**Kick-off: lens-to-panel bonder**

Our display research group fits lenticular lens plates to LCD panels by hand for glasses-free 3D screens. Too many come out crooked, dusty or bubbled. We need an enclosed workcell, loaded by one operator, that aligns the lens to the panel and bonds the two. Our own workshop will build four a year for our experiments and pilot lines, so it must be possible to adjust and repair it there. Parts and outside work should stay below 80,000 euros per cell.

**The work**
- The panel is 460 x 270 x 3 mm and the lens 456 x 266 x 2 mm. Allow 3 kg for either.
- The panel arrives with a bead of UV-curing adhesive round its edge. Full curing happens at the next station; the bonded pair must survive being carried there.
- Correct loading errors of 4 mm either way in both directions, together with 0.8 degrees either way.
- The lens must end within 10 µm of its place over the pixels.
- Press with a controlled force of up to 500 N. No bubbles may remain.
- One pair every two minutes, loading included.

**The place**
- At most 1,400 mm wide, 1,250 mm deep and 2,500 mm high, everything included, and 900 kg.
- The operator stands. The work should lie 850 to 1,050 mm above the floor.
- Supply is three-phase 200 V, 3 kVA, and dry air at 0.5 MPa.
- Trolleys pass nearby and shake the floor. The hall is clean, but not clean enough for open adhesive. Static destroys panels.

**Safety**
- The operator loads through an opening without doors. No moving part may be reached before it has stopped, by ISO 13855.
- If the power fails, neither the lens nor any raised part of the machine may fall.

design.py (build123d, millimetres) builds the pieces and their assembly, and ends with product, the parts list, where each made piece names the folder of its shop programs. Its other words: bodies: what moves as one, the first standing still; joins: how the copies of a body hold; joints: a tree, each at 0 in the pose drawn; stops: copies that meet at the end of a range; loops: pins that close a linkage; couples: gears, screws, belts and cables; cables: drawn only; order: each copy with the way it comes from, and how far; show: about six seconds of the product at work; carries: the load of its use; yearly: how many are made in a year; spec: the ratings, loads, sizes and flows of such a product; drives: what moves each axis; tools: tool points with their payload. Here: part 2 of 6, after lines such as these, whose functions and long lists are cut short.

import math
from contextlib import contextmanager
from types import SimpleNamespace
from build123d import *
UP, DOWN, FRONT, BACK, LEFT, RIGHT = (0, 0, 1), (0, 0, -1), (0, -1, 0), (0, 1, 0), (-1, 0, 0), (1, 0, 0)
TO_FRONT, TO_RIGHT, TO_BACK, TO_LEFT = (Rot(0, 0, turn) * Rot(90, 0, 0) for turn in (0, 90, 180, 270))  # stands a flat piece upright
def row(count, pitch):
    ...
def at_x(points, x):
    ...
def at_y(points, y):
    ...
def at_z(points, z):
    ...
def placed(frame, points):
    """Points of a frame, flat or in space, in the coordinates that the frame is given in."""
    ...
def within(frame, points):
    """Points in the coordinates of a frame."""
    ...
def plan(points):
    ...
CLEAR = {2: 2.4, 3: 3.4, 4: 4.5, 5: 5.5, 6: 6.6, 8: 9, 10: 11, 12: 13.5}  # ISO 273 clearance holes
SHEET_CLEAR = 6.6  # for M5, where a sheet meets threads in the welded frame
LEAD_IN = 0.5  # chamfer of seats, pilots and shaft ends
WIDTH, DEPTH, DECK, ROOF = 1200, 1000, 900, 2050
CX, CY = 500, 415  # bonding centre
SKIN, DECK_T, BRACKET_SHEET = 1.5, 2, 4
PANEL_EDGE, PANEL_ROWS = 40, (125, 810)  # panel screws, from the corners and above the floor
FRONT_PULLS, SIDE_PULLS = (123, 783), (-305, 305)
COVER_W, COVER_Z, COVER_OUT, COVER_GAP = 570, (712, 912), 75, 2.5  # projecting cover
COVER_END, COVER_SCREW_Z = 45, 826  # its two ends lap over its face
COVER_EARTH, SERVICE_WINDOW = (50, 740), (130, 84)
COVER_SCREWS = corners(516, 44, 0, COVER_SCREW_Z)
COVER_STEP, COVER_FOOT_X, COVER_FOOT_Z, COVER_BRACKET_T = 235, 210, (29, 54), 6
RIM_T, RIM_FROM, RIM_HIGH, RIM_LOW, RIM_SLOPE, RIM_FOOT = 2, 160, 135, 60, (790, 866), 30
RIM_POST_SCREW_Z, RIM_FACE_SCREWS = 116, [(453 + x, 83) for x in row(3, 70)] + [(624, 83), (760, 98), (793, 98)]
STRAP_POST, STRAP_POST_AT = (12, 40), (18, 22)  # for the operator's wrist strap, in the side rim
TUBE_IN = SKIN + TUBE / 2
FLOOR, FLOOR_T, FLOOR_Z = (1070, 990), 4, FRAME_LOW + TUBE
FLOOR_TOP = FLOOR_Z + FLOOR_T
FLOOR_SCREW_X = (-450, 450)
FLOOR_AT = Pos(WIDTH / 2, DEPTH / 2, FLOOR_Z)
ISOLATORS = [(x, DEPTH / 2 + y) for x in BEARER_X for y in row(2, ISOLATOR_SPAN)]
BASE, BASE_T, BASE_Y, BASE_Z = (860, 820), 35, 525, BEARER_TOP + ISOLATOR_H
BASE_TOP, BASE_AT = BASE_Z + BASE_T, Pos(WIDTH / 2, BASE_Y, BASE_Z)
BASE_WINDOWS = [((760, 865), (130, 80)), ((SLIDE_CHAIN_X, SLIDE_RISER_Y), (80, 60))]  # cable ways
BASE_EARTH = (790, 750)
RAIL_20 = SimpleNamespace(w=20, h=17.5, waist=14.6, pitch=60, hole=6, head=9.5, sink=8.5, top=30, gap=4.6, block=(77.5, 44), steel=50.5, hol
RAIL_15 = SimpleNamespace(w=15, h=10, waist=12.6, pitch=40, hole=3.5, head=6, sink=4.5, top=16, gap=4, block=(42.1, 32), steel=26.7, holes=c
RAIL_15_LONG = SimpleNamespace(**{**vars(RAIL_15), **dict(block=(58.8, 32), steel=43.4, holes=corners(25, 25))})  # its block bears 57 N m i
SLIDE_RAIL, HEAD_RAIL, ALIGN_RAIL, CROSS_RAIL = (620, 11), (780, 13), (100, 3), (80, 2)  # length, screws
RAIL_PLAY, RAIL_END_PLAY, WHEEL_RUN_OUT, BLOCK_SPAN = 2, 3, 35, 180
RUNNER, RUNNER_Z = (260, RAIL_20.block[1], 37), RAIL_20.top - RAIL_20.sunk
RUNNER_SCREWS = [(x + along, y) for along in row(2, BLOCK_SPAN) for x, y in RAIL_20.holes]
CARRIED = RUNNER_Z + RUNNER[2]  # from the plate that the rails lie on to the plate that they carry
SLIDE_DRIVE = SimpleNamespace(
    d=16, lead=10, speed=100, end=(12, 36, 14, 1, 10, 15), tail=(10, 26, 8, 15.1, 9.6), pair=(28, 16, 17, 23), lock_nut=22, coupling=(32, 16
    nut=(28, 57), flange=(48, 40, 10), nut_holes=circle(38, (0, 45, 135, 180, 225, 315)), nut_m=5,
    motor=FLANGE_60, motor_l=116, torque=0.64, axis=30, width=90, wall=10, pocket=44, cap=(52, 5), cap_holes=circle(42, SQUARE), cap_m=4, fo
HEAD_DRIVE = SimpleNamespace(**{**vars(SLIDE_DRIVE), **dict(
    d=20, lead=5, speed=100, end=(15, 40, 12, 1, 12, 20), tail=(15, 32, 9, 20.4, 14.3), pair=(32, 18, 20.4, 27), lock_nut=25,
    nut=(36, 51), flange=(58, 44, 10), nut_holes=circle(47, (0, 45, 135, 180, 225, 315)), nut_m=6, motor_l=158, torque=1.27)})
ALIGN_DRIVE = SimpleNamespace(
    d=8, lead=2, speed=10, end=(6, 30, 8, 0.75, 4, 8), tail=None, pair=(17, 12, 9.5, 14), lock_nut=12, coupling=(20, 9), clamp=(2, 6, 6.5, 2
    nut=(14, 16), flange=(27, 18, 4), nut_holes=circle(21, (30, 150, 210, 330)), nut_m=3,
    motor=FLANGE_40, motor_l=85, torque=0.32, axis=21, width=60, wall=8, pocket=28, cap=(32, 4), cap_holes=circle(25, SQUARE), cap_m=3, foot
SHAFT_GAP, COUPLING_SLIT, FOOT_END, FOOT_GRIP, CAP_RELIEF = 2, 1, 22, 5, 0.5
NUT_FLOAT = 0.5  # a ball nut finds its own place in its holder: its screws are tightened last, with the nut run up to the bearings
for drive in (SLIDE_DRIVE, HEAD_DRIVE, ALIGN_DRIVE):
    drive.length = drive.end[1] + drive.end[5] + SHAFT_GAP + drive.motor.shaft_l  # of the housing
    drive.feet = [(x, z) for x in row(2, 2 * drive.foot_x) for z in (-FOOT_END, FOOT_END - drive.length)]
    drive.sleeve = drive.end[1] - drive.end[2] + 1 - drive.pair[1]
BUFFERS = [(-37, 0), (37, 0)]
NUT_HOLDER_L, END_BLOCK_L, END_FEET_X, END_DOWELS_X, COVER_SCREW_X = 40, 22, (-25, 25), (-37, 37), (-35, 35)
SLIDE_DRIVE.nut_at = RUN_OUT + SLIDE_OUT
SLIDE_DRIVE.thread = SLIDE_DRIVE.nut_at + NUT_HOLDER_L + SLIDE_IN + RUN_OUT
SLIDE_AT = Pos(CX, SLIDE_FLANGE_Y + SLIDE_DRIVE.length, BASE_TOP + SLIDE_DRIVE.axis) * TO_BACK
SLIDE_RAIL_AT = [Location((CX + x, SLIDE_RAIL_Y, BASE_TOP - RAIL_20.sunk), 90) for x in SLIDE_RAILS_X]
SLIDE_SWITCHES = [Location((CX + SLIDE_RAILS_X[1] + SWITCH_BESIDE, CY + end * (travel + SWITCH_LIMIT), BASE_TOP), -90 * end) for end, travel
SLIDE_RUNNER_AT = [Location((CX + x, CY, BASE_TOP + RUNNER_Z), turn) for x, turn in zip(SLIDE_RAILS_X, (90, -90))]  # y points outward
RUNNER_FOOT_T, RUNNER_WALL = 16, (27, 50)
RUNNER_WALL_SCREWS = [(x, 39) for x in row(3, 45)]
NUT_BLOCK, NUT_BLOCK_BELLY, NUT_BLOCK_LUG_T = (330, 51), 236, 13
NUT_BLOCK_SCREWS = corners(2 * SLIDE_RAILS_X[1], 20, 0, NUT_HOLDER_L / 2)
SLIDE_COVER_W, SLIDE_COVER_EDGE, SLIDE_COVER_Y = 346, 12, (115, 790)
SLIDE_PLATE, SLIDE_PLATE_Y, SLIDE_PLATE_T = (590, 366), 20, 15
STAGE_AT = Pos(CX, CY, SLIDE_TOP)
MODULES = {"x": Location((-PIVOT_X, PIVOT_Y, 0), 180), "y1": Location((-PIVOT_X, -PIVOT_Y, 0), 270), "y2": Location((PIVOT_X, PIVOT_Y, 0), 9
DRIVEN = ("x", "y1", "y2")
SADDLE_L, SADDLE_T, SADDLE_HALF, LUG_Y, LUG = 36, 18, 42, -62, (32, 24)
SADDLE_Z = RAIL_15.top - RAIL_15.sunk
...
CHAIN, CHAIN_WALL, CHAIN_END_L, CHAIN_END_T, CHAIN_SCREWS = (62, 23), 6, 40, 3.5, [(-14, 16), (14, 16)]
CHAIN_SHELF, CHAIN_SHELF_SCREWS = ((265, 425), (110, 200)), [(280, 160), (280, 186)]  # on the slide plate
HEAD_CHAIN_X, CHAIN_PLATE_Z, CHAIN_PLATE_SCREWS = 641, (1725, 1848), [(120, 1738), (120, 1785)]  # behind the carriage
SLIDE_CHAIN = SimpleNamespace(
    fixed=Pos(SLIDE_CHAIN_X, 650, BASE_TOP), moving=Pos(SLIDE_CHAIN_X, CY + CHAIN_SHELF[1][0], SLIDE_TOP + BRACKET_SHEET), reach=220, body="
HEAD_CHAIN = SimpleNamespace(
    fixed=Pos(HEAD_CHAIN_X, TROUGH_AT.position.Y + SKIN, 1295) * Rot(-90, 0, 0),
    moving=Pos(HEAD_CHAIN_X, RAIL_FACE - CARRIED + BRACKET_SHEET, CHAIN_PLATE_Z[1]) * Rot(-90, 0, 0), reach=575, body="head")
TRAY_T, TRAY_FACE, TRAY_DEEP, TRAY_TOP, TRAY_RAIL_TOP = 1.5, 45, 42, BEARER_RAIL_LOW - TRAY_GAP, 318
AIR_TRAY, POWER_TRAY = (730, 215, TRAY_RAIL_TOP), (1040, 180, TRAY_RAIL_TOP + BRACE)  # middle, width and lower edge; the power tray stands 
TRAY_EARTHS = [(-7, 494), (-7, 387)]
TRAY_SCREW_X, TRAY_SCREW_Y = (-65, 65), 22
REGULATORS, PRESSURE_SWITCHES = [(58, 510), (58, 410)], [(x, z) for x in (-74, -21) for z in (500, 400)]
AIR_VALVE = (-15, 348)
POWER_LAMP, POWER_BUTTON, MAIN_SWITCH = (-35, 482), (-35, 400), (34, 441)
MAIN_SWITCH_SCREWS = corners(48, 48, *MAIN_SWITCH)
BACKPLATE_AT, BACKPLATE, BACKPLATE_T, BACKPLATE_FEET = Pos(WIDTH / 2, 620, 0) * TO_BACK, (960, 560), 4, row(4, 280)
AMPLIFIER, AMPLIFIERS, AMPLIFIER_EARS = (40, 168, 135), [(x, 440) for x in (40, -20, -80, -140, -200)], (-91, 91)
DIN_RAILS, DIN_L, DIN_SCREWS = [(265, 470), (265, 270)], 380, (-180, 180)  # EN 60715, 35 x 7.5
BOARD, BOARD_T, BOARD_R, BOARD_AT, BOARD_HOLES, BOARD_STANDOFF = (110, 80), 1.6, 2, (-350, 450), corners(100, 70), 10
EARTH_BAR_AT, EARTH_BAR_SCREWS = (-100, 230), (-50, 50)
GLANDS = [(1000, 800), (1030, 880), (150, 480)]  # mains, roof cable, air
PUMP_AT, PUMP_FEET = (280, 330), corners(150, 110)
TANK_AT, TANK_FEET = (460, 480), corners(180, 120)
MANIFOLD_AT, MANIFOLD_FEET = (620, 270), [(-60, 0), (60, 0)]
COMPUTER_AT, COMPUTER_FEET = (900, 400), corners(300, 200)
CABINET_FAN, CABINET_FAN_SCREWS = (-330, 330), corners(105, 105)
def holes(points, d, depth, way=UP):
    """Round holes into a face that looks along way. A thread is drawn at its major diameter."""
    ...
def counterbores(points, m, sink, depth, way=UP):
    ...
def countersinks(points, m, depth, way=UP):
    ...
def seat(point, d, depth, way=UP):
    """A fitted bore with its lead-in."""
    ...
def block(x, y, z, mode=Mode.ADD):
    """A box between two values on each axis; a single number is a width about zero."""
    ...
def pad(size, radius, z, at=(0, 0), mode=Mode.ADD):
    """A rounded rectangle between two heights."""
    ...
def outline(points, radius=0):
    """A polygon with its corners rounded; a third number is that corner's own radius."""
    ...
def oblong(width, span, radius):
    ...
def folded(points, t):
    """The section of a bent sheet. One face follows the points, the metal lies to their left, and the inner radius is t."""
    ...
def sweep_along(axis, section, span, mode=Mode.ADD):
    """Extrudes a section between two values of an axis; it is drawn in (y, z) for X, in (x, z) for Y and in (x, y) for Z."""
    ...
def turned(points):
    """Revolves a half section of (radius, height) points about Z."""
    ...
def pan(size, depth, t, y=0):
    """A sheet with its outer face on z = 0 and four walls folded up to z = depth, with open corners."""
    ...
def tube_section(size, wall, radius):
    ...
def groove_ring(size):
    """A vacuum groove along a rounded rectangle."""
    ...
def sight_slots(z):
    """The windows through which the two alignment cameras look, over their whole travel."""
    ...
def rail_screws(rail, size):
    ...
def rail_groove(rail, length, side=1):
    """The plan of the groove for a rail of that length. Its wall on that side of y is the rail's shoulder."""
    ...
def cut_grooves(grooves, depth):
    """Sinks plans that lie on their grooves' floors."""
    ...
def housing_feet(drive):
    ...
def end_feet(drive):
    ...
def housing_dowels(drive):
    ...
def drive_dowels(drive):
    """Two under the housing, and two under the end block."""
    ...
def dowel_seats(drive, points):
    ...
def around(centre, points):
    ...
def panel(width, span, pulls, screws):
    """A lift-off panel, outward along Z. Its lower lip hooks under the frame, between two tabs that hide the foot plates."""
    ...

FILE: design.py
def make_rear_panel():
    with BuildPart() as sheet:
        panel(WIDTH, WIDTH, SIDE_PULLS, [(0, PANEL_ROWS[0])])
        holes(at_z(around(CABINET_FAN, CABINET_FAN_SCREWS), SKIN), CLEAR[4], SKIN)
        with BuildSketch():  # vents: one field for the fan, one for the air that comes in
            with Locations(CABINET_FAN, (-CABINET_FAN[0], CABINET_FAN[1])):
                with GridLocations(1, 11, 1, 9):
                    SlotOverall(90, 6)
        extrude(amount=SKIN, mode=Mode.SUBTRACT)
    return sheet.part


def make_projecting_cover():
    (low, high), deep, half = COVER_Z, COVER_OUT - COVER_GAP, COVER_W / 2 - 2 * SKIN - 0.5
    with BuildPart() as cover:
        sweep_along("X", folded([(low, deep), (low, SKIN), (high, SKIN), (high, deep)], SKIN), (-half, half))
        holes(at_z(COVER_SCREWS, 2 * SKIN), CLEAR[6], SKIN)
        holes(at_z([COVER_EARTH], 2 * SKIN), 5, SKIN)
    return cover.part


def cover_end(mirrored):
    half = COVER_W / 2
    with BuildPart() as end:
        sweep_along("Y", folded([(half - COVER_END, 0), (half, 0), (half, COVER_OUT - COVER_GAP)], SKIN), COVER_Z)
        holes(at_z(COVER_SCREWS[2:], SKIN), CLEAR[6], SKIN)
        if mirrored:
            mirror(about=Plane.YZ, mode=Mode.REPLACE)
    return end.part


def make_left_cover_end():
    return cover_end(False)


def make_right_cover_end():
    return cover_end(True)


def make_cover_bracket():
    t, out, x = COVER_BRACKET_T, COVER_OUT - 2 * SKIN, COVER_SCREWS[-1][0]
    with BuildPart() as bracket:
        sweep_along("Z", folded([(x + 17, t - out), (COVER_STEP, t - out), (COVER_STEP, 0), (COVER_FOOT_X - 14, 0)], t), (-66, 66))
        holes([(COVER_FOOT_X, -t, side * z) for z in COVER_FOOT_Z for side in (-1, 1)], CLEAR[5], t, FRONT)
        holes([(x, -out, z - COVER_SCREW_Z) for _, z in COVER_SCREWS[2:]], 6, t, FRONT)
    return bracket.part


def tray(width, low):
    """A recessed control plate, open toward the panel's window, and screwed to the frame above and below."""
    pan((width, TRAY_TOP - low), TRAY_DEEP, TRAY_T, (TRAY_TOP + low) / 2)
    for z, way in ((TRAY_TOP, BACK), (low, FRONT)):
        holes([(x, z, TRAY_FACE + TRAY_T - TRAY_SCREW_Y) for x in TRAY_SCREW_X], SHEET_CLEAR, TRAY_T, way)


def make_air_tray():
    with BuildPart() as plate:
        tray(*AIR_TRAY[1:])
        holes(at_z(REGULATORS, TRAY_T), 30.5, TRAY_T)
        holes(at_z([AIR_VALVE], TRAY_T), BUTTON_HOLE, TRAY_T)
        for at in PRESSURE_SWITCHES:
            pad((31, 31), 1, (0, TRAY_T), at, Mode.SUBTRACT)
    return plate.part


def make_power_tray():
    with BuildPart() as plate:
        tray(*POWER_TRAY[1:])
        holes(at_z([POWER_LAMP, POWER_BUTTON], TRAY_T), BUTTON_HOLE, TRAY_T)
        holes(at_z([MAIN_SWITCH], TRAY_T), 12.5, TRAY_T)
        holes(at_z(MAIN_SWITCH_SCREWS, TRAY_T), CLEAR[4], TRAY_T)
        holes(at_z(TRAY_EARTHS, TRAY_T), CLEAR[5], TRAY_T)
    return plate.part


BACKPLATE_FOOT = [(x, FLOOR_TOP, -20) for x in BACKPLATE_FEET]
FLOOR_SCREWS = [(x, y) for x in FLOOR_SCREW_X for y in row(2, DEPTH - 2 * TUBE_IN)]
FLOOR_TAPS = [*plan(placed(BACKPLATE_AT, BACKPLATE_FOOT)), *around(PUMP_AT, PUMP_FEET), *around(TANK_AT, TANK_FEET), *around(MANIFOLD_AT, MANIFOLD_FEET), *around(COMPUTER_AT, COMPUTER_FEET)]


def make_cabinet_floor():
    with BuildPart() as floor:
        pad(FLOOR, 5, (0, FLOOR_T))
        holes(at_z(FLOOR_SCREWS, FLOOR_T), SHEET_CLEAR, FLOOR_T)
        holes(within(FLOOR_AT, at_z(FLOOR_TAPS, FLOOR_TOP)), 4, FLOOR_T)
        holes(within(FLOOR_AT, at_z(GLANDS, FLOOR_TOP)), 25.2, FLOOR_T)
    return floor.part


AMPLIFIER_SCREWS = [(x, z + ear) for x, z in AMPLIFIERS for ear in AMPLIFIER_EARS]
DIN_RAIL_SCREWS = [(x + end, z) for x, z in DIN_RAILS for end in DIN_SCREWS]
EARTH_SCREWS = [(EARTH_BAR_AT[0] + x, EARTH_BAR_AT[1]) for x in EARTH_BAR_SCREWS]


def make_backplate():
    t = BACKPLATE_T
    with BuildPart() as plate:
        sweep_along("X", folded([(BACKPLATE[1], -25), (BACKPLATE[1], 0), (FLOOR_TOP, 0), (FLOOR_TOP, -35)], t), (-BACKPLATE[0] / 2, BACKPLATE[0] / 2))
        holes(BACKPLATE_FOOT, CLEAR[4], t, FRONT)
        holes(at_z(AMPLIFIER_SCREWS + DIN_RAIL_SCREWS + EARTH_SCREWS, 0), 4, t)
        holes(at_z(around(BOARD_AT, BOARD_HOLES), 0), 4.2, t)
    return plate.part


DECK_UNDER_SCREWS = plan(placed(DESK_AT, DESK_SCREWS) + placed(IONISER_AT, IONISER_FEET) + placed(UV_SOURCE_AT, UV_SOURCE_FEET))


def make_deck():
    left, right, front, rear = WELL
    a, b, end = COLUMN_WELL
    with BuildPart() as deck:
        pad((WIDTH, DEPTH), 1, (0, DECK_T), (WIDTH / 2, DEPTH / 2))
        sweep_along("Z", outline([(left, front), (right, front), (right, rear), (b, rear), (b, end), (a, end), (a, rear), (left, rear)], 8), (0, DECK_T), Mode.SUBTRACT)
        holes(at_z([*DECK_FIXINGS, STAND_SCREW], DECK_T), SHEET_CLEAR, DECK_T)
        holes(at_z([*CURTAIN_DECK_SCREWS, DECK_EARTH], DECK_T), CLEAR[5], DECK_T)
        holes(at_z(DECK_UNDER_SCREWS, DECK_T), CLEAR[4], DECK_T)
        for at, d in DECK_CABLE_HOLES:
            holes(at_z([at], DECK_T), d, DECK_T)
    return deck.part


def make_front_rim():
    t, foot = RIM_T, 3 * RIM_T
    with BuildPart() as rim:
        face = [(RIM_FROM, foot), (WIDTH, foot), (WIDTH, RIM_LOW), (RIM_SLOPE[1], RIM_LOW), (RIM_SLOPE[0], RIM_HIGH), (RIM_FROM, RIM_HIGH)]
        sweep_along("Y", outline(face, 3), (-t, 0))
        sweep_along("X", folded([(-t, foot), (-t, 0), (RIM_FOOT - t, 0)], t), (INNER_X + EDGE + 2, WIDTH - 4))
        holes(at_z(CURTAIN_RIM_SCREWS + RIM_SCREWS, t), SHEET_CLEAR, t)
        holes([(INNER_X, -t, RIM_POST_SCREW_Z)], CLEAR[5], t, FRONT)
        holes(at_y(RIM_FACE_SCREWS, -t), CLEAR[4], t, FRONT)
    return rim.part


def make_side_rim():
    t, foot, end = RIM_T, 3 * RIM_T, HOOD_END[1] - 1
    with BuildPart() as rim:
        block((-t, 0), (0.5, end), (foot, RIM_LOW))
        sweep_along("Y", folded([(-RIM_FOOT, 0), (0, 0), (0, foot)], t), (RIM_FOOT + 2, end))
        holes([(x - WIDTH, y, t) for x, y in SIDE_RIM_SCREWS], SHEET_CLEAR, t)
        holes(at_x([STRAP_POST_AT], 0), CLEAR[5], t, RIGHT)
    return rim.part


# ---------------------------------------------------------------- base plate and screw drives


def slide_grooves():
    """They run out at the front edge, and leave the grinding wheel room behind the rails."""
    return [BASE_AT.inverse() * at * rail_groove(RAIL_20, SLIDE_RAIL[0] + 2 * WHEEL_RUN_OUT, side) for at, side in zip(SLIDE_RAIL_AT, (1, -1))]


def make_base_plate():
    def top(points):
        return within(BASE_AT, at_z(plan(points), BASE_TOP))

    with BuildPart() as plate:
        pad(BASE, 20, (0, BASE_T))
        for at, size in BASE_WINDOWS:
            pad(size, 20, (0, BASE_T), top([at])[0][:2], Mode.SUBTRACT)
        cut_grooves(slide_grooves(), RAIL_20.sunk)
        holes(top(ISOLATORS), CLEAR[10], BASE_T)
        holes(top([p for at in SLIDE_RAIL_AT for p in placed(at, rail_screws(RAIL_20, SLIDE_RAIL))]), 5, 15)
        holes(top(placed(SLIDE_AT, drive_dowels(SLIDE_DRIVE))), SLIDE_DRIVE.dowel[0], SLIDE_DRIVE.dowel[1] / 2)
        holes(top(placed(SLIDE_AT, housing_feet(SLIDE_DRIVE) + end_feet(SLIDE_DRIVE))), 6, 13)
        holes(top([tuple(at.position) for at in SLIDE_SWITCHES]), 3, 9)
        holes(top([BASE_EARTH, *placed(SLIDE_CHAIN.fixed, CHAIN_SCREWS)]), 5, 13)
        holes(top(placed(COLUMN_AT, COLUMN_SCREWS)), 12, 22)
        holes(top(placed(COLUMN_AT, COLUMN_DOWELS)), 10, BASE_T)  # reamed through, so that the dowels can be knocked out
    return plate.part


def drive_housing(drive):
    """Bearing seat at one end, motor pilot at the other, and between them a pocket for lock nut and coupling, whose two discs take up 0.1 of offset."""
    h, length, (outside, width, _, shoulder), motor = drive.axis, drive.length, drive.pair, drive.motor
    with BuildPart() as housing:
        sweep_along("Y", oblong(drive.width, (-length, 0), 1), (-h, h))
        near, far = -width - 4, drive.wall - length
        sweep_along("Y", oblong(drive.pocket, (far, near), 6.5), (-drive.coupling[0] / 2 - 2, h), Mode.SUBTRACT)
        seat((0, 0, 0), outside, width)
        holes([(0, 0, 0)], shoulder, -near)
        seat((0, 0, -length), motor.pilot, 4, DOWN)
        holes([(0, 0, -length)], drive.coupling[0] + 2, drive.wall + 7, DOWN)
        holes(at_z(drive.cap_holes, 0), drive.cap_m, 2.25 * drive.cap_m)
        holes(at_z(motor.holes, -length), motor.m, 2.25 * motor.m, DOWN)
        counterbores(at_y(drive.feet, h), drive.foot_m, 2 * h - FOOT_GRIP * drive.foot_m - 10, 2 * h, BACK)
        dowel_seats(drive, housing_dowels(drive))
        if drive.tail:
            holes(at_z(BUFFERS, 0), 4, 10)
            holes([(x, h, -length / 2) for x in COVER_SCREW_X], 4, 9, BACK)
    return housing.part


def make_slide_housing():
    return drive_housing(SLIDE_DRIVE)


def make_head_housing():
    return drive_housing(HEAD_DRIVE)


def make_align_housing():
    return drive_housing(ALIGN_DRIVE)


def end_block(drive):
    """Carries the screw's floating bearing and the two far buffers."""
    with BuildPart() as support:
        pad((drive.width, 2 * drive.axis), 1, (0, END_BLOCK_L))
        seat((0, 0, 0), drive.tail[1], END_BLOCK_L, DOWN)
        holes(at_z(BUFFERS, 0), 4, 10, DOWN)
        counterbores([(x, drive.axis, END_BLOCK_L / 2) for x in END_FEET_X], 6, 20, 2 * drive.axis, BACK)
        dowel_seats(drive, [(x, -drive.axis, END_BLOCK_L / 2) for x in END_DOWELS_X])
        holes([(x, drive.axis, END_BLOCK_L / 2) for x in COVER_SCREW_X], 4, 9, BACK)
        if drive is HEAD_DRIVE:
            holes(at_z(DUST_CAP_SCREWS, END_BLOCK_L), 3, 7)
    return support.part


def make_slide_end_block():
    return end_block(SLIDE_DRIVE)


def make_head_end_block():
    return end_block(HEAD_DRIVE)


def bearing_cap(drive):
    """Its land bears on the outer rings, and the rest stands off the housing, so that the screws take up all end play."""
    (d, t), bore, land, c = drive.cap, drive.pair[3], drive.pair[0] - 1, LEAD_IN
    with BuildPart() as cap:
        turned([(bore / 2, 0), (land / 2, 0), (land / 2, CAP_RELIEF), (d / 2, CAP_RELIEF), (d / 2, t - c), (d / 2 - c, t), (bore / 2, t)])
        holes(at_z(drive.cap_holes, t), CLEAR[drive.cap_m], t)
    return cap.part


def make_slide_bearing_cap():
    return bearing_cap(SLIDE_DRIVE)


def make_head_bearing_cap():
    return bearing_cap(HEAD_DRIVE)


def make_align_bearing_cap():
    return bearing_cap(ALIGN_DRIVE)


def sleeve(bore, d, length):
    c = 0.3
    with BuildPart() as ring:
        turned([(bore / 2, 0), (d / 2, 0), (d / 2, length - c), (d / 2 - c, length), (bore / 2, length)])
    return ring.part


def make_slide_sleeve():
    return sleeve(SLIDE_DRIVE.end[0] + 0.2, SLIDE_DRIVE.pair[2], SLIDE_DRIVE.sleeve)


def make_head_sleeve():
    return sleeve(HEAD_DRIVE.end[0] + 0.2, HEAD_DRIVE.pair[2], HEAD_DRIVE.sleeve)


def make_align_sleeve():
    return sleeve(ALIGN_DRIVE.end[0] + 0.2, ALIGN_DRIVE.pair[2], ALIGN_DRIVE.sleeve)


def nut_seat(drive, length):
    """The ball nut's bore and screws, from z = 0."""
    seat((0, 0, 0), drive.nut[0] + NUT_FLOAT, length, DOWN)
    holes(at_z(drive.nut_holes, 0), drive.nut_m, 2.5 * drive.nut_m, DOWN)


NUT_BLOCK_AT = SLIDE_AT * Pos(0, 0, SLIDE_DRIVE.nut_at)
NUT_BLOCK_SEAT = RUNNER_Z + RUNNER_FOOT_T - SLIDE_DRIVE.axis
NUT_BLOCK_TOP = NUT_BLOCK_SEAT + NUT_BLOCK_LUG_T
SLIDE_COVER_AT = Pos(CX, 0, BASE_TOP + 2 * SLIDE_DRIVE.axis)
SLIDE_COVER_SCREWS = [(x, SLIDE_AT.position.Y + y) for x in COVER_SCREW_X for y in (-SLIDE_DRIVE.length / 2, SLIDE_DRIVE.thread + END_BLOCK_L / 2)]


def make_nut_block():
    """A beam under the cover, which carries the ball nut and rests on both runners."""
    end, belly, low = NUT_BLOCK[0] / 2, NUT_BLOCK_BELLY / 2, NUT_BLOCK_TOP - NUT_BLOCK[1]
    with BuildPart() as beam:
        half = [(belly, low), (belly, NUT_BLOCK_SEAT, 8.5), (end, NUT_BLOCK_SEAT), (end, NUT_BLOCK_TOP)]
        extrude(outline(half + [(-p[0], *p[1:]) for p in half[::-1]], 1), NUT_HOLDER_L)
        nut_seat(SLIDE_DRIVE, NUT_HOLDER_L)
        counterbores(at_y(NUT_BLOCK_SCREWS, NUT_BLOCK_TOP), 6, NUT_BLOCK_LUG_T / 2, NUT_BLOCK_LUG_T, BACK)
    return beam.part


def make_slide_runner():
    """Fits either side, and so has two pairs of threads for the nut block."""
    length, width, height = RUNNER
    beam = [x for x, y, _ in within(SLIDE_RUNNER_AT[0], placed(NUT_BLOCK_AT, at_y(NUT_BLOCK_SCREWS, 0))) if abs(y) < width]
    with BuildPart() as runner:
        pad((length, width / 2 + RUNNER_WALL[1]), 1, (0, height), (0, (RUNNER_WALL[1] - width / 2) / 2))
        block(length, (-width / 2, RUNNER_WALL[0]), (RUNNER_FOOT_T, height), Mode.SUBTRACT)
        counterbores(at_z(RUNNER_SCREWS, RUNNER_FOOT_T), 5, 5.5, RUNNER_FOOT_T)
        holes([(side * x, 0, RUNNER_FOOT_T) for x in beam for side in (-1, 1)], 6, RUNNER_FOOT_T)
        holes(at_z(RUNNER_WALL_SCREWS, height), 6, 14)
    return runner.part


def make_slide_cover():
    a, t = SLIDE_COVER_W / 2, SKIN
    with BuildPart() as cover:
        sweep_along("Y", folded([(a, t - SLIDE_COVER_EDGE), (a, t), (-a, t), (-a, t - SLIDE_COVER_EDGE)], t), SLIDE_COVER_Y)
        holes(at_z(SLIDE_COVER_SCREWS, t), CLEAR[4], t)
    return cover.part


def make_runner():
    with BuildPart() as runner:
        pad(RUNNER[:2], 1, (0, RUNNER[2]))
        holes(at_z(RUNNER_SCREWS, RUNNER[2]), CLEAR[5], RUNNER[2])
        holes([(YOKE_TOP - z - CARRIAGE_Z, -RUNNER[1] / 2, y + HEAD_DRIVE.axis - RUNNER_Z) for y, z in YOKE_SCREWS], CLEAR[6], RUNNER[1], FRONT)
    return runner.part


# ---------------------------------------------------------------- slide plate, alignment stage and table

SLIDE_PLATE_SCREWS = plan(within(STAGE_AT, [p for at in SLIDE_RUNNER_AT for p in placed(at, RUNNER_WALL_SCREWS)]))
LOWER_RAIL_AT = Pos(0, 0, -RAIL_15.sunk)  # in its module
UPPER_RAIL_AT = Location((0, 0, SADDLE_T - RAIL_15.sunk), 90)  # on its saddle
SEAT_SCREWS = [(y, x) for x, y in RAIL_15.holes]


def align_grooves():
    return [module * LOWER_RAIL_AT * rail_groove(RAIL_15, ALIGN_RAIL[0]) for module in MODULES.values()]


def cross_groove():
    return UPPER_RAIL_AT * rail_groove(RAIL_15, CROSS_RAIL[0])


def make_slide_plate():
    t = SLIDE_PLATE_T
    with BuildPart() as plate:
        pad(SLIDE_PLATE, 12, (-t, 0), (0, SLIDE_PLATE_Y))
        cut_grooves(align_grooves(), RAIL_15.sunk)
        counterbores(at_z(SLIDE_PLATE_SCREWS, 0), 6, 7, t)
        for name, module in MODULES.items():
            holes(placed(module, rail_screws(RAIL_15, ALIGN_RAIL)), 3, 9)
            if name in DRIVEN:
                holes(placed(module * ALIGN_AT, housing_feet(ALIGN_DRIVE)), 4, t)
                holes(placed(module * ALIGN_AT, drive_dowels(ALIGN_DRIVE)), ALIGN_DRIVE.dowel[0], ALIGN_DRIVE.dowel[1] / 2)
                holes(placed(module, [tuple(at.position) for at in ALIGN_SWITCHES]), 3, 9)
                holes(placed(module, STOP_POSTS), 6, t)
        holes(at_z(around(STAGE_BOX, JUNCTION_SCREWS) + CHAIN_SHELF_SCREWS, 0), 4, t)
    return plate.part


def make_chain_shelf():
    """Reaches out from the slide plate to the moving end of its energy chain."""
    (left, right), (front, rear) = CHAIN_SHELF
    with BuildPart() as shelf:
        pad((right - left, rear - front), 5, (0, BRACKET_SHEET), ((left + right) / 2, (front + rear) / 2))
        holes(at_z(CHAIN_SHELF_SCREWS, BRACKET_SHEET), CLEAR[4], BRACKET_SHEET)
        holes(within(STAGE_AT, placed(SLIDE_CHAIN.moving, CHAIN_SCREWS)), 5, BRACKET_SHEET)
    return shelf.part


def make_saddle():
    """Joins a corner's lower block to its upper rail; the lug takes the ball nut."""
    out, inner, low = LUG_Y - LUG[0] / 2, LUG_Y + LUG[0] / 2, SADDLE_T - LUG[1]
    with BuildPart() as saddle:
        side = [(out, low), (inner, low), (inner + 14, 0, 10), (SADDLE_HALF, 0), (SADDLE_HALF, SADDLE_T), (out, SADDLE_T)]
        sweep_along("X", outline(side, 1), (-SADDLE_L / 2, SADDLE_L / 2))
        with Locations(Pos(-SADDLE_L / 2, LUG_Y, ALIGN_DRIVE.axis - SADDLE_Z) * TO_RIGHT):
            nut_seat(ALIGN_DRIVE, SADDLE_L)
        cut_grooves([cross_groove()], RAIL_15.sunk)
        counterbores(at_z(RAIL_15_LONG.holes, SADDLE_T), 3, 5.5, SADDLE_T)
        holes([(0, x, SADDLE_T) for x, _ in rail_screws(RAIL_15, CROSS_RAIL)], 3, 9)
    return saddle.part


def make_stop_post():
    return sleeve(CLEAR[6], *STOP_POST)

def make_pivot_seat():
    r, top, c, floor = SEAT_D / 2, SEAT_T + SEAT_RIM, LEAD_IN, SEAT_T - 1
    with BuildPart() as plate:
        turned([(10, 0), (r, 0), (r, top - c), (r - c, top), (PIVOT.d / 2 + c, top), (PIVOT.d / 2, top - c), (PIVOT.d / 2, SEAT_T),
                (SEAT_RELIEF / 2, SEAT_T), (SEAT_RELIEF / 2, floor), (10, floor)])
        counterbores(at_z(SEAT_SCREWS, floor), 3, floor - 4.5, floor)
        holes(at_z(PIVOT.outer, SEAT_T), 3, SEAT_T)
    return plate.part


def make_pivot_boss():
    """Stands on the bearing's inner ring only, with a pilot into the ring and one into the stage plate."""
    r, c, low, high = PIVOT.bore / 2 - 0.01, LEAD_IN, -BOSS_PILOT, BOSS_T + BOSS_PILOT
    with BuildPart() as boss:
        turned([(0, low), (r - c, low), (r, low + c), (r, 0), (BOSS_D / 2, 0), (BOSS_D / 2, BOSS_T), (r, BOSS_T), (r, high - c), (r - c, high), (0, high)])
        holes(at_z(PIVOT.inner, BOSS_T), CLEAR[3], BOSS_T)
    return boss.part


def make_stage_plate():
    t = STAGE_PLATE_T
    with BuildPart() as plate:
        pad(STAGE_PLATE, 20, (0, t))
        for module in MODULES.values():
            seat(tuple(module.position), PIVOT.bore, BOSS_PILOT + 1, DOWN)
            counterbores(placed(module, at_z(PIVOT.inner, t)), 3, 3.5, t)
        holes([(0, 0, t)], 13, t)
        counterbores(at_z(CYLINDER.holes, t), 5, 5.5, t)
        for at in LIFT_RODS:
            seat((*at, t), BUSH_D, t)
        holes(at_z(ADJUSTERS, t), 12, t)
        holes(at_z(HOSE_WAYS, t), HOSE_WAY_D, t)
    return plate.part


def make_lift_plate():
    """An H, which reaches out between the adjusters to the four pins."""
    t, (x, y), arm, beam = LIFT_PLATE_T, LIFT_PINS[-1], LIFT_ARM_W / 2, LIFT_BEAM_W / 2
    with BuildPart() as plate:
        half = [(x - arm, -beam), (x - arm, -y - arm), (x + arm, -y - arm), (x + arm, y + arm), (x - arm, y + arm), (x - arm, beam)]
        extrude(outline(half + [(-u, -v) for u, v in half], 8), t)
        holes([(0, 0, t)], CLEAR[6], t)
        holes(at_z(LIFT_PINS, t), CLEAR[3], t)
        holes(at_z(LIFT_RODS, t), CLEAR[4], t)
    return plate.part


def make_lift_pin():
    r, (foot, h), top, c = LIFT_PIN_D / 2, LIFT_PIN_FOOT, TABLE_TOP - PIN_SUNK - LIFT_Z - LIFT_PLATE_T, LEAD_IN
    with BuildPart() as pin:
        turned([(0, 0), (foot / 2, 0), (foot / 2, h), (r, h), (r, top - c), (r - c, top), (0, top)])
        holes([(0, 0, 0)], 3, 7.5, DOWN)
    return pin.part


def make_guide_rod():
    r, c = ROD_D / 2 - 0.03, LEAD_IN
    with BuildPart() as rod:
        turned([(0, -ROD_L), (r - c, -ROD_L), (r, c - ROD_L), (r, 0), (0, 0)])
        holes([(0, 0, 0)], 4, 8)
    return rod.part


def make_pusher():
    return sleeve(CLEAR[6], CYLINDER.rod, PUSHER_L)


def make_table_adjuster():
    """Its M12 stud sets the table's height and is locked by a nut; a tommy bar turns it."""
    r, c, end = ADJUSTER_D / 2, LEAD_IN, -ADJUSTER_L - ADJUSTER_STUD
    neck, run_out = ADJUSTER_RELIEF[0] / 2, -ADJUSTER_L - ADJUSTER_RELIEF[1]
    with BuildPart() as post:
        turned([(0, end), (4.8, end), (6, end + 1.2), (6, run_out), (neck, run_out), (neck, -ADJUSTER_L), (r, -ADJUSTER_L), (r, -c), (r - c, 0), (0, 0)])
        holes([(0, 0, 0)], 6, 9.5)
        holes([(r, 0, 4 - ADJUSTER_L)], 4.1, 2 * r, RIGHT)
    return post.part


def make_datum_pin():
    r, c, top = DATUM_D / 2 - 0.05, LEAD_IN, DATUM_H + DATUM_CONE
    with BuildPart() as pin:
        turned([(0, -DATUM_SUNK), (r - c, -DATUM_SUNK), (r, c - DATUM_SUNK), (r, DATUM_H), (DATUM_TIP / 2, top), (0, top)])
        holes([(0, 0, -DATUM_SUNK)], 4, 12, DOWN)
    return pin.part


def vacuum_port(at, back, way):
    """An M5 port in the back of a plate 20 thick, and the bore from it to the groove."""
    holes([(*at, back)], 5, 7, way)
    holes([(*at, back)], 2.5, TABLE_T, way)


def make_table():
    a, b, (deep, wide), r = TABLE[0] / 2, TABLE[1] / 2, FINGER_NOTCH, FINGER_NOTCH_R
    with BuildPart() as table:
        end = [(a, -b, 10), (a, -wide / 2), (a - deep, -wide / 2, r), (a - deep, wide / 2, r), (a, wide / 2), (a, b, 10)]
        sweep_along("Z", outline(end + [(-p[0], -p[1], *p[2:]) for p in end], 4), (-TABLE_T, 0))
        for size, port in zip(GROOVES, TABLE_PORTS):
            sweep_along("Z", groove_ring(size), (-GROOVE_DEEP, 0), Mode.SUBTRACT)
            vacuum_port(port, -TABLE_T, DOWN)
        counterbores(at_z(ADJUSTERS, 0), 6, 8, TABLE_T)
        holes(at_z(LIFT_PINS, 0), LIFT_PIN_D + 0.8, TABLE_T)
        holes(at_z(DATUMS, 0), DATUM_D, DATUM_SUNK)
        holes(at_z(DATUMS, 0), CLEAR[4], TABLE_T)
    return table.part


# ---------------------------------------------------------------- column and Z unit

COLUMN_LOW = BASE_TOP + COLUMN_FOOT_T
RAIL_PLATE_MID = sum(RAIL_PLATE_Z) / 2
SIDE_COVER_AT = [Location((0, sum(SIDE_COVER_Z) / 2, 0), turn) for turn in (0, 180)]  # in the Z unit
SIDE_COVER_HOLES = [(34, y) for y in SIDE_COVER_SCREWS]


def make_column():
    at = Pos(CX, COLUMN_Y, COLUMN_LOW)
    with BuildPart() as column:
        extrude(tube_section(COLUMN, COLUMN_WALL, COLUMN_R), COLUMN_TOP - COLUMN_LOW)
        block(COLUMN[0], (-COLUMN[1] / 2, COLUMN_SKIM - COLUMN[1] / 2), (0, COLUMN_TOP - COLUMN_LOW), Mode.SUBTRACT)  # the rail plate's seat
        holes(within(at, placed(Z_UNIT_AT, at_z(RAIL_PLATE_SCREWS, -RAIL_PLATE_T))), 8, COLUMN_WALL, FRONT)
        holes(within(at, placed(TROUGH_AT, at_x(TROUGH_SCREWS, 0))), 5, COLUMN_WALL, RIGHT)
        holes(within(at, placed(VALVE_PLATE_AT, at_x(VALVE_PLATE_SCREWS, 0))), 5, COLUMN_WALL, LEFT)
    return column.part


def make_column_foot():
    with BuildPart() as foot:
        pad(COLUMN_FOOT, 10, (0, COLUMN_FOOT_T))
        holes(at_z(COLUMN_SCREWS, COLUMN_FOOT_T), CLEAR[12], COLUMN_FOOT_T)
        holes(at_z(COLUMN_DOWELS, COLUMN_FOOT_T), 10, COLUMN_FOOT_T)
    return foot.part


def make_column_cap():
    with BuildPart() as cap:
        pad((COLUMN[0] - COLUMN_WALL, COLUMN[1] - COLUMN_WALL), 8, (0, COLUMN_CAP_T))
        holes([(0, 0, COLUMN_CAP_T)], 9, COLUMN_CAP_T)  # vent
    return cap.part


RAIL_PLATE_AT = Pos(0, RAIL_PLATE_MID, -RAIL_PLATE_T)  # in the Z unit


def head_grooves():
    """They run out at both ends of the rail plate."""
    return [RAIL_PLATE_AT.inverse() * at * rail_groove(RAIL_20, HEAD_RAIL[0] + 2 * WHEEL_RUN_OUT, side) for at, side in zip(HEAD_RAIL_AT, (1, -1))]


def rail_plate_outline():
    a, b, (wide, deep) = COLUMN[0] / 2, (RAIL_PLATE_Z[1] - RAIL_PLATE_Z[0]) / 2, MOTOR_NOTCH
    half = [(a, -b), (a, b), (wide / 2, b), (wide / 2, b - deep, 10)]
    return outline(half + [(-p[0], *p[1:]) for p in half[::-1]], 5)


def make_rail_plate():
    t = RAIL_PLATE_T

    def face(points):
        return [(p[0], p[1] - RAIL_PLATE_MID, t) for p in points]

    with BuildPart() as plate:
        extrude(rail_plate_outline(), t)
        cut_grooves(head_grooves(), RAIL_20.sunk)
        countersinks(face(RAIL_PLATE_SCREWS), 8, t)
        holes(face([p for at in HEAD_RAIL_AT for p in placed(at, rail_screws(RAIL_20, HEAD_RAIL))]), 5, 14.5)
        holes(face(placed(HEAD_DRIVE_AT, housing_feet(HEAD_DRIVE) + end_feet(HEAD_DRIVE))), 6, 13)
        holes(face(placed(HEAD_DRIVE_AT, drive_dowels(HEAD_DRIVE))), HEAD_DRIVE.dowel[0], HEAD_DRIVE.dowel[1] / 2)
        holes(face([p for at in SIDE_COVER_AT for p in placed(at, SIDE_COVER_HOLES)]), 4, 9)
        holes(face([tuple(at.position) for at in HEAD_SWITCHES]), 3, 9)
        holes([(COLUMN[0] / 2, z - RAIL_PLATE_MID, t / 2) for z in SCALE_SCREWS], 3, 8, RIGHT)
    return plate.part


def make_yoke():
    """Carries the ball nut, and reaches out behind the screw cover to both runners."""
    a, b = YOKE_CORE[0] / 2, YOKE_CORE[1] / 2
    with BuildPart() as yoke:
        half = [(a, -b), (a, 0, 8.5), (YOKE_HALF, 0), (YOKE_HALF, b)]
        extrude(outline(half + [(-p[0], *p[1:]) for p in half[::-1]], 1), NUT_HOLDER_L)
        nut_seat(HEAD_DRIVE, NUT_HOLDER_L)
        holes(at_x(YOKE_SCREWS, YOKE_HALF), 6, 13, RIGHT)
        holes(at_x(YOKE_SCREWS, -YOKE_HALF), 6, 13, LEFT)
    return yoke.part


def make_screw_cover():
    a, t = SCREW_COVER_W / 2, SCREW_COVER_T
    with BuildPart() as cover:
        sweep_along("Y", folded([(a, -5.5), (a, t), (-a, t), (-a, -5.5)], t), (0, SCREW_COVER_Z[1] - SCREW_COVER_Z[0]))
        holes([(x, z - SCREW_COVER_Z[0], t) for x, z in SCREW_COVER_SCREWS], CLEAR[4], t)
    return cover.part


def make_side_cover():
    x, half = HEAD_DRIVE.width / 2, (SIDE_COVER_Z[1] - SIDE_COVER_Z[0]) / 2
    with BuildPart() as cover:
        sweep_along("Y", folded([(27, 0), (x, 0), (x, SIDE_COVER_H)], SCREW_COVER_T), (-half, half))
        holes(at_z(SIDE_COVER_HOLES, SCREW_COVER_T), CLEAR[4], SCREW_COVER_T)
    return cover.part


def make_dust_cap():
    """Shuts the end block, and keeps the floating bearing's outer ring within 0.3 of its place."""
    r, spigot, c, end = DUST_CAP_D / 2, HEAD_DRIVE.tail[1] / 2 - 0.1, LEAD_IN, HEAD_DRIVE.tail[2] + 0.3 - END_BLOCK_L
    rim, t = DUST_CAP_FLANGE[0] / 2, DUST_CAP_FLANGE[1]
    with BuildPart() as cap:
        turned([(0, 0), (12, 0), (12, end), (spigot - c, end), (spigot, end + c), (spigot, 0), (rim, 0), (rim, t), (r, t), (r, DUST_CAP_L - 2), (r - 2, DUST_CAP_L), (0, DUST_CAP_L)])
        holes(at_z(DUST_CAP_SCREWS, t), CLEAR[3], t)
    return cap.part


CARRIAGE_SCREWS = [p for x in HEAD_RAILS_X for p in plan(placed(Location((x, 0, 0), 90), RUNNER_SCREWS))]
CARRIAGE_CHEEK_SCREWS = [(x, HEAD_TOP + z - CARRIAGE_Z) for x in CHEEK_X for z in CHEEK_BACK_SCREWS]
CARRIAGE_READER_SCREWS = [(x, z - CARRIAGE_Z) for x, z in READER_SCREWS]
CARRIAGE_CHAIN_SCREWS = [(x, z - CARRIAGE_Z) for x, z in CHAIN_PLATE_SCREWS]
CARRIAGE_AT = Z_UNIT_AT * Pos(0, CARRIAGE_Z, CARRIED)
CARRIAGE_SINK = 12.5


def make_carriage():
    t = CARRIAGE_T
    with BuildPart() as plate:
        pad(CARRIAGE, 6, (0, t))
        counterbores(at_z(CARRIAGE_SCREWS, t), 5, CARRIAGE_SINK, t)
        counterbores(at_z(CARRIAGE_READER_SCREWS, t), 5, 8, t)
        counterbores(at_z(CARRIAGE_CHEEK_SCREWS, 0), 6, 7, t, DOWN)
        holes(at_z(CARRIAGE_CHAIN_SCREWS, 0), 5, 10, DOWN)
    return plate.part


def make_chain_plate():
    """Stands up from the carriage's back to the moving end of its energy chain."""
    (low, high), t = CHAIN_PLATE_Z, BRACKET_SHEET
    with BuildPart() as plate:
        pad((CHAIN[0], high - low), 5, (-t, 0), (HEAD_CHAIN_X - CX, (low + high) / 2 - CARRIAGE_Z))
        holes(at_z(CARRIAGE_CHAIN_SCREWS, 0), CLEAR[5], t)
        holes(within(CARRIAGE_AT, placed(HEAD_CHAIN.moving, CHAIN_SCREWS)), 5, t, DOWN)
    return plate.part


def make_cheek():
    length, t = CARRIAGE_FRONT - CHEEK_TOE, CHEEK_T
    with BuildPart() as cheek:
        sweep_along("Z", outline([(0, 0), (length, 0), (length, CHEEK_H), (length - 35, CHEEK_H), (0, 35)], 2), (-t / 2, t / 2))
        sweep_along("Z", outline([(70, 45), (length - 45, 45), (length - 45, 200)], 15), (-t / 2, t / 2), Mode.SUBTRACT)
        holes([(length, z, 0) for z in CHEEK_BACK_SCREWS], 6, 15, RIGHT)
        holes([(y - CHEEK_TOE, 0, 0) for y in CHEEK_FOOT_SCREWS], 6, 15, FRONT)
    return cheek.part


# ---------------------------------------------------------------- head

HEAD_GRIP = 8  # what a counterbore leaves of the head plate
HEAD_CHEEK_SCREWS = [(x, y - CY) for x in CHEEK_X for y in CHEEK_FOOT_SCREWS]
HOUSING_FEET = [(x, y - CY) for x in row(2, 2 * HOUSING_SIDE_X) for y in HOUSING_FOOT_Y]
HOUSING_SCREWS = [(x, z) for x in row(2, 2 * HOUSING_SIDE_X) for z in HOUSING_SCREW_Z]
HOUSING_SIDE = [(HOUSING_Y[1] - CY, 0), (HOUSING_Y[1] - CY, HOUSING_H), (HOUSING_Y[0] - CY + HOUSING_BEVEL[0], HOUSING_H), (HOUSING_Y[0] - CY, HOUSING_H - HOUSING_BEVEL[1]), (HOUSING_Y[0] - CY, 0)]


def skirt_screws(way, out=0):
    """Where the skirt's screws meet the head plate's edge that looks along way."""
    if way in (LEFT, RIGHT):
        return [(way[0] * (HEAD_PLATE[0] / 2 + out), y, -SKIRT_DROP) for y in SKIRT_Y]
    return [(x, way[1] * (HEAD_PLATE[1] / 2 + out), -SKIRT_DROP) for x in SKIRT_X]


def make_head_plate():
    t = HEAD_PLATE_T
    with BuildPart() as plate:
        pad(HEAD_PLATE, 3, (-t, 0))
        sight_slots((-t, 0))
        holes(at_z([VIEWER], 0), 40, t)
        holes(at_z(HEAD_CABLE_WAYS, 0), 22, t)
        holes(at_z(UV_SPOTS, 0), UV_HEAD[0] + 2, t)  # the UV heads are drawn out through these
        holes(at_z([HEAD_EARTH], 0), 5, 12)
        holes(at_z(CELLS, -t), CELL_D, CELL_SUNK, DOWN)
        counterbores(at_z([p for at in CELLS for p in around(at, CELL_SCREWS)], 0), 4, t - CELL_SUNK - HEAD_GRIP, t)
        counterbores(at_z(HEAD_CHEEK_SCREWS, -t), 6, t - HEAD_GRIP, t, DOWN)
        counterbores(at_z(HOUSING_FEET, -t), 4, t - HEAD_GRIP, t, DOWN)
        holes(at_z(VIEWER_SCREWS + around(HEAD_BOX, JUNCTION_SCREWS), 0), 4, 12)
        holes([p for at in CAMERA_AT.values() for p in placed(at, CAMERA_STAGE_SCREWS)], 4, 12)
        for way in (FRONT, BACK, LEFT, RIGHT):
            holes(skirt_screws(way), 4, 9, way)
    return plate.part


def make_head_skirt():
    a, b = HEAD[0] / 2, HEAD[1] / 2
    with BuildPart() as skirt:
        sweep_along("Z", folded([(-a, b), (-a, -b), (a, -b), (a, b)], SKIN), (-SKIRT_H, 0))
        for way in (FRONT, LEFT, RIGHT):
            holes(skirt_screws(way, SKIN), CLEAR[4], SKIN, way)
        holes(at_y([SKIRT_CORNER_SCREW], -b), CLEAR[4], SKIN, FRONT)
    return skirt.part


def make_rear_skirt():
    with BuildPart() as skirt:
        block(HEAD_PLATE[0] - 1, (HEAD_PLATE[1] / 2, HEAD[1] / 2), (-SKIRT_H, 0))
        holes(skirt_screws(BACK, SKIN), CLEAR[4], SKIN, BACK)
    return skirt.part


def make_holder_spacer():
    """Stands in a seat in the holder, and takes a load cell's boss in its cup. The four are faced to one length."""
    r, top, c = (SPACER_D - PILOT_PLAY) / 2, HOLDER_SPACER_L, LEAD_IN
    with BuildPart() as spacer:
        turned([(0, 0), (r - c, 0), (r, c), (r, top), (0, top)])
        holes([(0, 0, top)], CLEAR[6], top)
        holes([(0, 0, top)], CELL_BOSS[0], SPACER_CUP)
    return spacer.part


def holder_groove():
    """The middle of the holder's vacuum groove, which runs round three sides, clear of the sight slots."""
    x, y = HOLDER_GROOVE[0] / 2, HOLDER_GROOVE[1] / 2
    with BuildLine() as path:
        FilletPolyline((-x, GROOVE_R - y), (-x, y), (x, y), (x, GROOVE_R - y), radius=GROOVE_R)
    return path.line


def holder_rungs():
    """The middles of the grooves that join its two sides, between the sight slots and the viewer's hole."""
    x = HOLDER_GROOVE[0] / 2
    return [Edge.make_line((-x, y), (x, y)) for y in HOLDER_RUNGS]


def make_lens_holder():
    t, path = HOLDER_T, Wire(holder_groove().edges())
    with BuildPart() as holder:
        pad(HOLDER, HOLDER_R, (0, t))
        with BuildSketch():
            SlotArc(path, GROOVE_W)
            with Locations(*[(0, y) for y in HOLDER_RUNGS]):
                Rectangle(HOLDER_GROOVE[0], GROOVE_W)
        extrude(amount=GROOVE_DEEP, dir=UP, mode=Mode.SUBTRACT)
        vacuum_port(HOLDER_PORT, t, UP)
        holes(at_z([SEAL_CUP], 0), CUP_D, CUP_SUNK, DOWN)
        vacuum_port(SEAL_CUP, t, UP)
        sight_slots((0, t))
        holes(at_z([VIEWER], t), 40, t)
        holes(at_z(UV_SPOTS, t), 8.5, t)
        holes(at_z(DATUMS, t), DATUM_RELIEF, t)  # room for the datum pins, while the stage shifts 5 each way and turns 1 degree
        holes(at_z(CELLS, t), SPACER_D, SPACER_SUNK)
        counterbores(at_z(CELLS, 0), 6, HOLDER_SINK, t, DOWN)
        holes([p for at in UV_CLAMP_AT for p in placed(at, at_z(UV_CLAMP_SCREWS, t))], 4, 9)
    return holder.part


def make_seal_cup():
    """A ring of 20 Shore A astride the work's edge, with the holder's face at z = 0. Its rim steps down from the lens to the panel's ledge and the table."""
    r, bore, c, lean = (CUP_D + CUP_TIGHT) / 2, CUP_BORE / 2, CUP_LEAD, CUP_LEAN
    lens, ledge, table = (-CUP_SQUEEZE - drop for drop in (0, LENS_T, LENS_T + PANEL_T))
    with BuildPart() as cup:
        turned([(bore, table), (r, table), (r, CUP_SUNK - c), (r - c, CUP_SUNK), (bore, CUP_SUNK)])
        steps = [(-lean, table), (CUP_D, table), (CUP_D, lens), (LENS_INSET + lean, lens), (LENS_INSET - lean, ledge), (lean, ledge)]
        sweep_along("Y", outline(steps), (-CUP_D, CUP_D), Mode.SUBTRACT)
    return cup.part


def make_uv_clamp():
    t, half = UV_CLAMP_T, UV_CLAMP[1] / 2
    with BuildPart() as clamp:
        pad(UV_CLAMP, 2, (0, t))
        holes([(0, 0, t)], UV_HEAD[0], t)
        block((0, UV_CLAMP[0] / 2), UV_SLIT, (0, t), Mode.SUBTRACT)
        holes(at_z(UV_CLAMP_SCREWS, t), CLEAR[4], t)
        holes([(UV_PINCH_X, -half, t / 2)], CLEAR[4], half, FRONT)
        holes([(UV_PINCH_X, half, t / 2)], 4, half, BACK)
    return clamp.part


def make_camera_mount():
    t, low, high = CAMERA_MOUNT_T, FOCUS_SCREWS[0][1] - 8, CAMERA_SCREWS[1][1] + 7
    with BuildPart() as plate:
        pad((CAMERA[0], high - low), 3, (0, t), (0, (low + high) / 2))
        counterbores(at_z(FOCUS_SCREWS, t), 3, 3.2, t)
        holes(at_z(CAMERA_SCREWS, t), CLEAR[3], t)
    return plate.part


def make_housing_side():
    t, (rear, _), (_, top), (bevel, _), (front, knee), _ = HOUSING_SIDE_T, *HOUSING_SIDE
    with BuildPart() as side:
        inner = [(front + SKIN, 0), (rear - SKIN, 0), (rear - SKIN, top - 2), (bevel + 1.5, top - 2), (front + SKIN, knee - 1.5)]
        sweep_along("X", outline(inner, 3), (-t / 2, t / 2))
        holes([(0, front + SKIN, z) for z in HOUSING_SCREW_Z], 4, 9, FRONT)
        holes([(0, rear - SKIN, z) for z in HOUSING_SCREW_Z], 4, 9, BACK)
        holes([(0, y - CY, 0) for y in HOUSING_FOOT_Y], 4, 10, DOWN)
    return side.part


def make_camera_housing():
    front, rear = HOUSING_Y[0] - CY, HOUSING_Y[1] - CY
    with BuildPart() as hood:
        sweep_along("X", folded(HOUSING_SIDE, SKIN), (-HOUSING_W / 2, HOUSING_W / 2))
        holes(at_y(HOUSING_SCREWS, front), CLEAR[4], SKIN, FRONT)
        holes(at_y(HOUSING_SCREWS, rear), CLEAR[4], SKIN, BACK)
        holes([HOUSING_CABLE_WAY], 40, SKIN, BACK)
    return hood.part


# ---------------------------------------------------------------- enclosure

SLOT_HALF = [(SLOT / 2, EDGE), (SLOT / 2, EDGE - SLOT_LIP), (SLOT_ROOM / 2, EDGE - SLOT_LIP), (SLOT_ROOM / 2, 10), (4.25, EDGE - SLOT_DEEP)]


def profile(length, across=(), tapped=()):
    """T-slot profile along Z. across: (height, side) of the counterbored holes for M8 joint screws; tapped: the ends that take one."""
    with BuildPart() as bar:
        with BuildSketch():
            RectangleRounded(PROFILE, PROFILE, 2)
            Circle(PROFILE_CORE / 2, mode=Mode.SUBTRACT)
            with PolarLocations(0, 4):
                Polygon(*SLOT_HALF, *[(-x, y) for x, y in SLOT_HALF[::-1]], align=None, mode=Mode.SUBTRACT)
        extrude(amount=length)
        for z, side in across:
            counterbores([(side[0] * EDGE, side[1] * EDGE, z)], 8, SLOT_DEEP, PROFILE, side)
        for end in tapped:
            holes([(0, 0, length if end == UP else 0)], 8, 18, end)
    return bar.part


def make_guard_post():
    with BuildPart() as post:
        add(profile(POST_TOP - DECK, tapped=[UP]))
        holes([(0, -EDGE, TOWER_LEAD_Z - DECK)], TOWER_LEAD_HOLE, PROFILE, FRONT)
    return post.part


def make_tie_post():
    return profile(POST_TOP - DECK, [(TIE_Z - DECK, RIGHT)], [UP])


def make_rail_post():
    return profile(POST_TOP - DECK, [(z - DECK, RIGHT) for z in (LOW_TIE_Z, TIE_Z)], [UP])


def make_front_tie():
    return profile(INNER_X - EDGE - PROFILE, tapped=[UP, DOWN])


def make_rear_tie():
    return profile(WIDTH - PROFILE - MIDDLE_X - EDGE, tapped=[UP, DOWN])


def make_front_top_rail():
    return profile(FRONT_RAIL_L, [(x, BACK) for x in (EDGE, INNER_X)])


def make_rear_top_rail():
    return profile(WIDTH, [(x, BACK) for x in (EDGE, INNER_X, MIDDLE_X, WIDTH - EDGE)])


def make_left_top_rail():
    return profile(DEPTH - 2 * PROFILE, [(y - PROFILE, RIGHT) for y in CROSS_RAILS_Y])


def make_right_top_rail():
    start = HOOD_END[1]
    return profile(DEPTH - PROFILE - start, [(y - start, LEFT) for y in CROSS_RAILS_Y] + [(y - start, BACK) for y in (RIGHT_FRONT_Y, RIGHT_REAR_Y)])


def make_roof_beam():
    return profile(WIDTH - 2 * PROFILE, tapped=[UP, DOWN])


def make_facet_rail():
    return profile(FACET_RAIL[1] - FACET_RAIL[0])


HOOD_FRONT_SCREWS = [*[(x, TOP_RAIL_Z) for x in HOOD_RAIL_SCREWS], *HOOD_POST_SCREWS]


def make_hood():
    """One sheet: the front fascia, the slanted facet that falls toward the right post, and a flange on that post."""
    t, low, tip = HOOD_T, HOOD_LOW - ROOF, HOOD_TIP - ROOF
    with BuildPart() as hood:
        sweep_along("Z", folded([(WIDTH, HOOD_END[1]), HOOD_END, (HOOD_CREASE, 0), (0, 0)], t), (tip, 0))
        opening = outline([(-WIDTH, tip - 1), (FACET_L - 8, tip - 1), (FACET_L - 8, tip), (8, low), (-WIDTH, low)])
        extrude(FACET_AT * TO_FRONT * opening, DEPTH, both=True, mode=Mode.SUBTRACT)
        holes([(x, -t, z - ROOF) for x, z in HOOD_FRONT_SCREWS], CLEAR[5], t, FRONT)
        holes([(WIDTH - EDGE, HOOD_END[1] - t, z - ROOF) for z in HOOD_FLANGE_SCREWS], CLEAR[5], t, FRONT)
        with Locations(FACET_AT):
            holes([(x, -t, -EDGE) for x in FACET_SCREWS], CLEAR[5], t, FRONT)
    return hood.part


def make_roof():
    with BuildPart() as roof:
        extrude(outline([(0, 0), (HOOD_CREASE, 0), HOOD_END, (WIDTH, HOOD_END[1]), (WIDTH, DEPTH), (0, DEPTH)], 2), ROOF_T)
        pad((FAN_OPENING, FAN_OPENING), 20, (0, ROOF_T), FAN_AT, Mode.SUBTRACT)
        holes(at_z([at for at, _ in ROOF_SCREWS] + around(FAN_AT, FAN_SCREWS), ROOF_T), CLEAR[5], ROOF_T)
    return roof.part


def guard_screws(name):
    _, (width, _), heights = GUARDS[name]
    posts = [width - EDGE] if name == "Corner guard" else [EDGE, width - EDGE]
    return [(x, z) for x in posts for z in heights]


def guard_blocks(name):
    """The seats of a pane's fixing blocks on the posts, each with its y toward the pane."""
    return [on_slot((x, z, -EDGE), (side, 0, 0), (0, side, 0)) for x, side, heights in PANE_BLOCKS.get(name, ()) for z in heights]


def guard_holes(name):
    return guard_screws(name) + plan([position(at, (0, EDGE, PANE_BLOCK_HOLE)) for at in guard_blocks(name)])


def guard(name):
    width, height = GUARDS[name][1]
    with BuildPart() as pane:
        pad((width, height), 3, (0, GUARD_T), (width / 2, height / 2))
        holes(at_z(guard_holes(name), GUARD_T), SHEET_CLEAR, GUARD_T)
    return pane.part


def make_left_guard():
    return guard("Left guard")


def make_left_shade():
    return guard("Left shade")


def make_rear_guard():
    return guard("Rear guard")


def make_right_guard():
    return guard("Right guard")


def make_corner_guard():
    return guard("Corner guard")


def make_front_guard():
    return guard("Front guard")


# ---------------------------------------------------------------- brackets and stands


def make_tower_bracket():
    (width, out, drop), t = TOWER_BRACKET, TOWER_BRACKET_T
    with BuildPart() as bracket:
        sweep_along("X", folded([(0, -drop), (0, 0), (-out, 0)], t), (0, width))
        holes(within(TOWER_BRACKET_AT, [(*TOWER_AT, TOWER_Z)]), TOWER_POLE[0] + 0.5, t)
        holes(within(TOWER_BRACKET_AT, [(WIDTH - EDGE, HOOD_END[1] - HOOD_T, z) for z in TOWER_SCREW_Z]), CLEAR[5], t, BACK)
    return bracket.part

def make_monitor_hanger():
    t, length, tilt = HANGER_T, HANGER_RISE + 55, math.radians(MONITOR_TILT)
    with BuildPart() as hanger:
        path = [(HANGER_FLANGE, 0), (0, 0), (0, -HANGER_DROP), (length * math.sin(tilt), -HANGER_DROP - length * math.cos(tilt))]
        sweep_along("X", folded(path, t), (-HANGER_W / 2, HANGER_W / 2))
        holes(within(HANGER_AT, [(x, CROSS_RAILS_Y[0], POST_TOP) for x in HANGER_SCREWS_X]), CLEAR[5], t)
        with Locations(HANGER_AT.inverse() * MONITOR_AT):
            holes(at_z(VESA, 0), CLEAR[4], t)
    return hanger.part


def make_pendant_holder():
    (out, back, height), t = PENDANT_HOLDER, BRACKET_SHEET
    with BuildPart() as holder:
        sweep_along("Z", folded([(0, -13), (0, back), (-out, back)], t), (-height / 2, height / 2))
        holes([(0, 0, z) for z in PENDANT_POST_Z], CLEAR[5], t, RIGHT)
        slot = oblong(PENDANT_HOOK[0] + HOOK_PLAY, (-PENDANT_HOOK[1] / 2, PENDANT_LIFT), 2)
        extrude(PENDANT_HOLDER_AT.inverse() * PENDANT_AT * slot, t, dir=BACK, mode=Mode.SUBTRACT)
    return holder.part
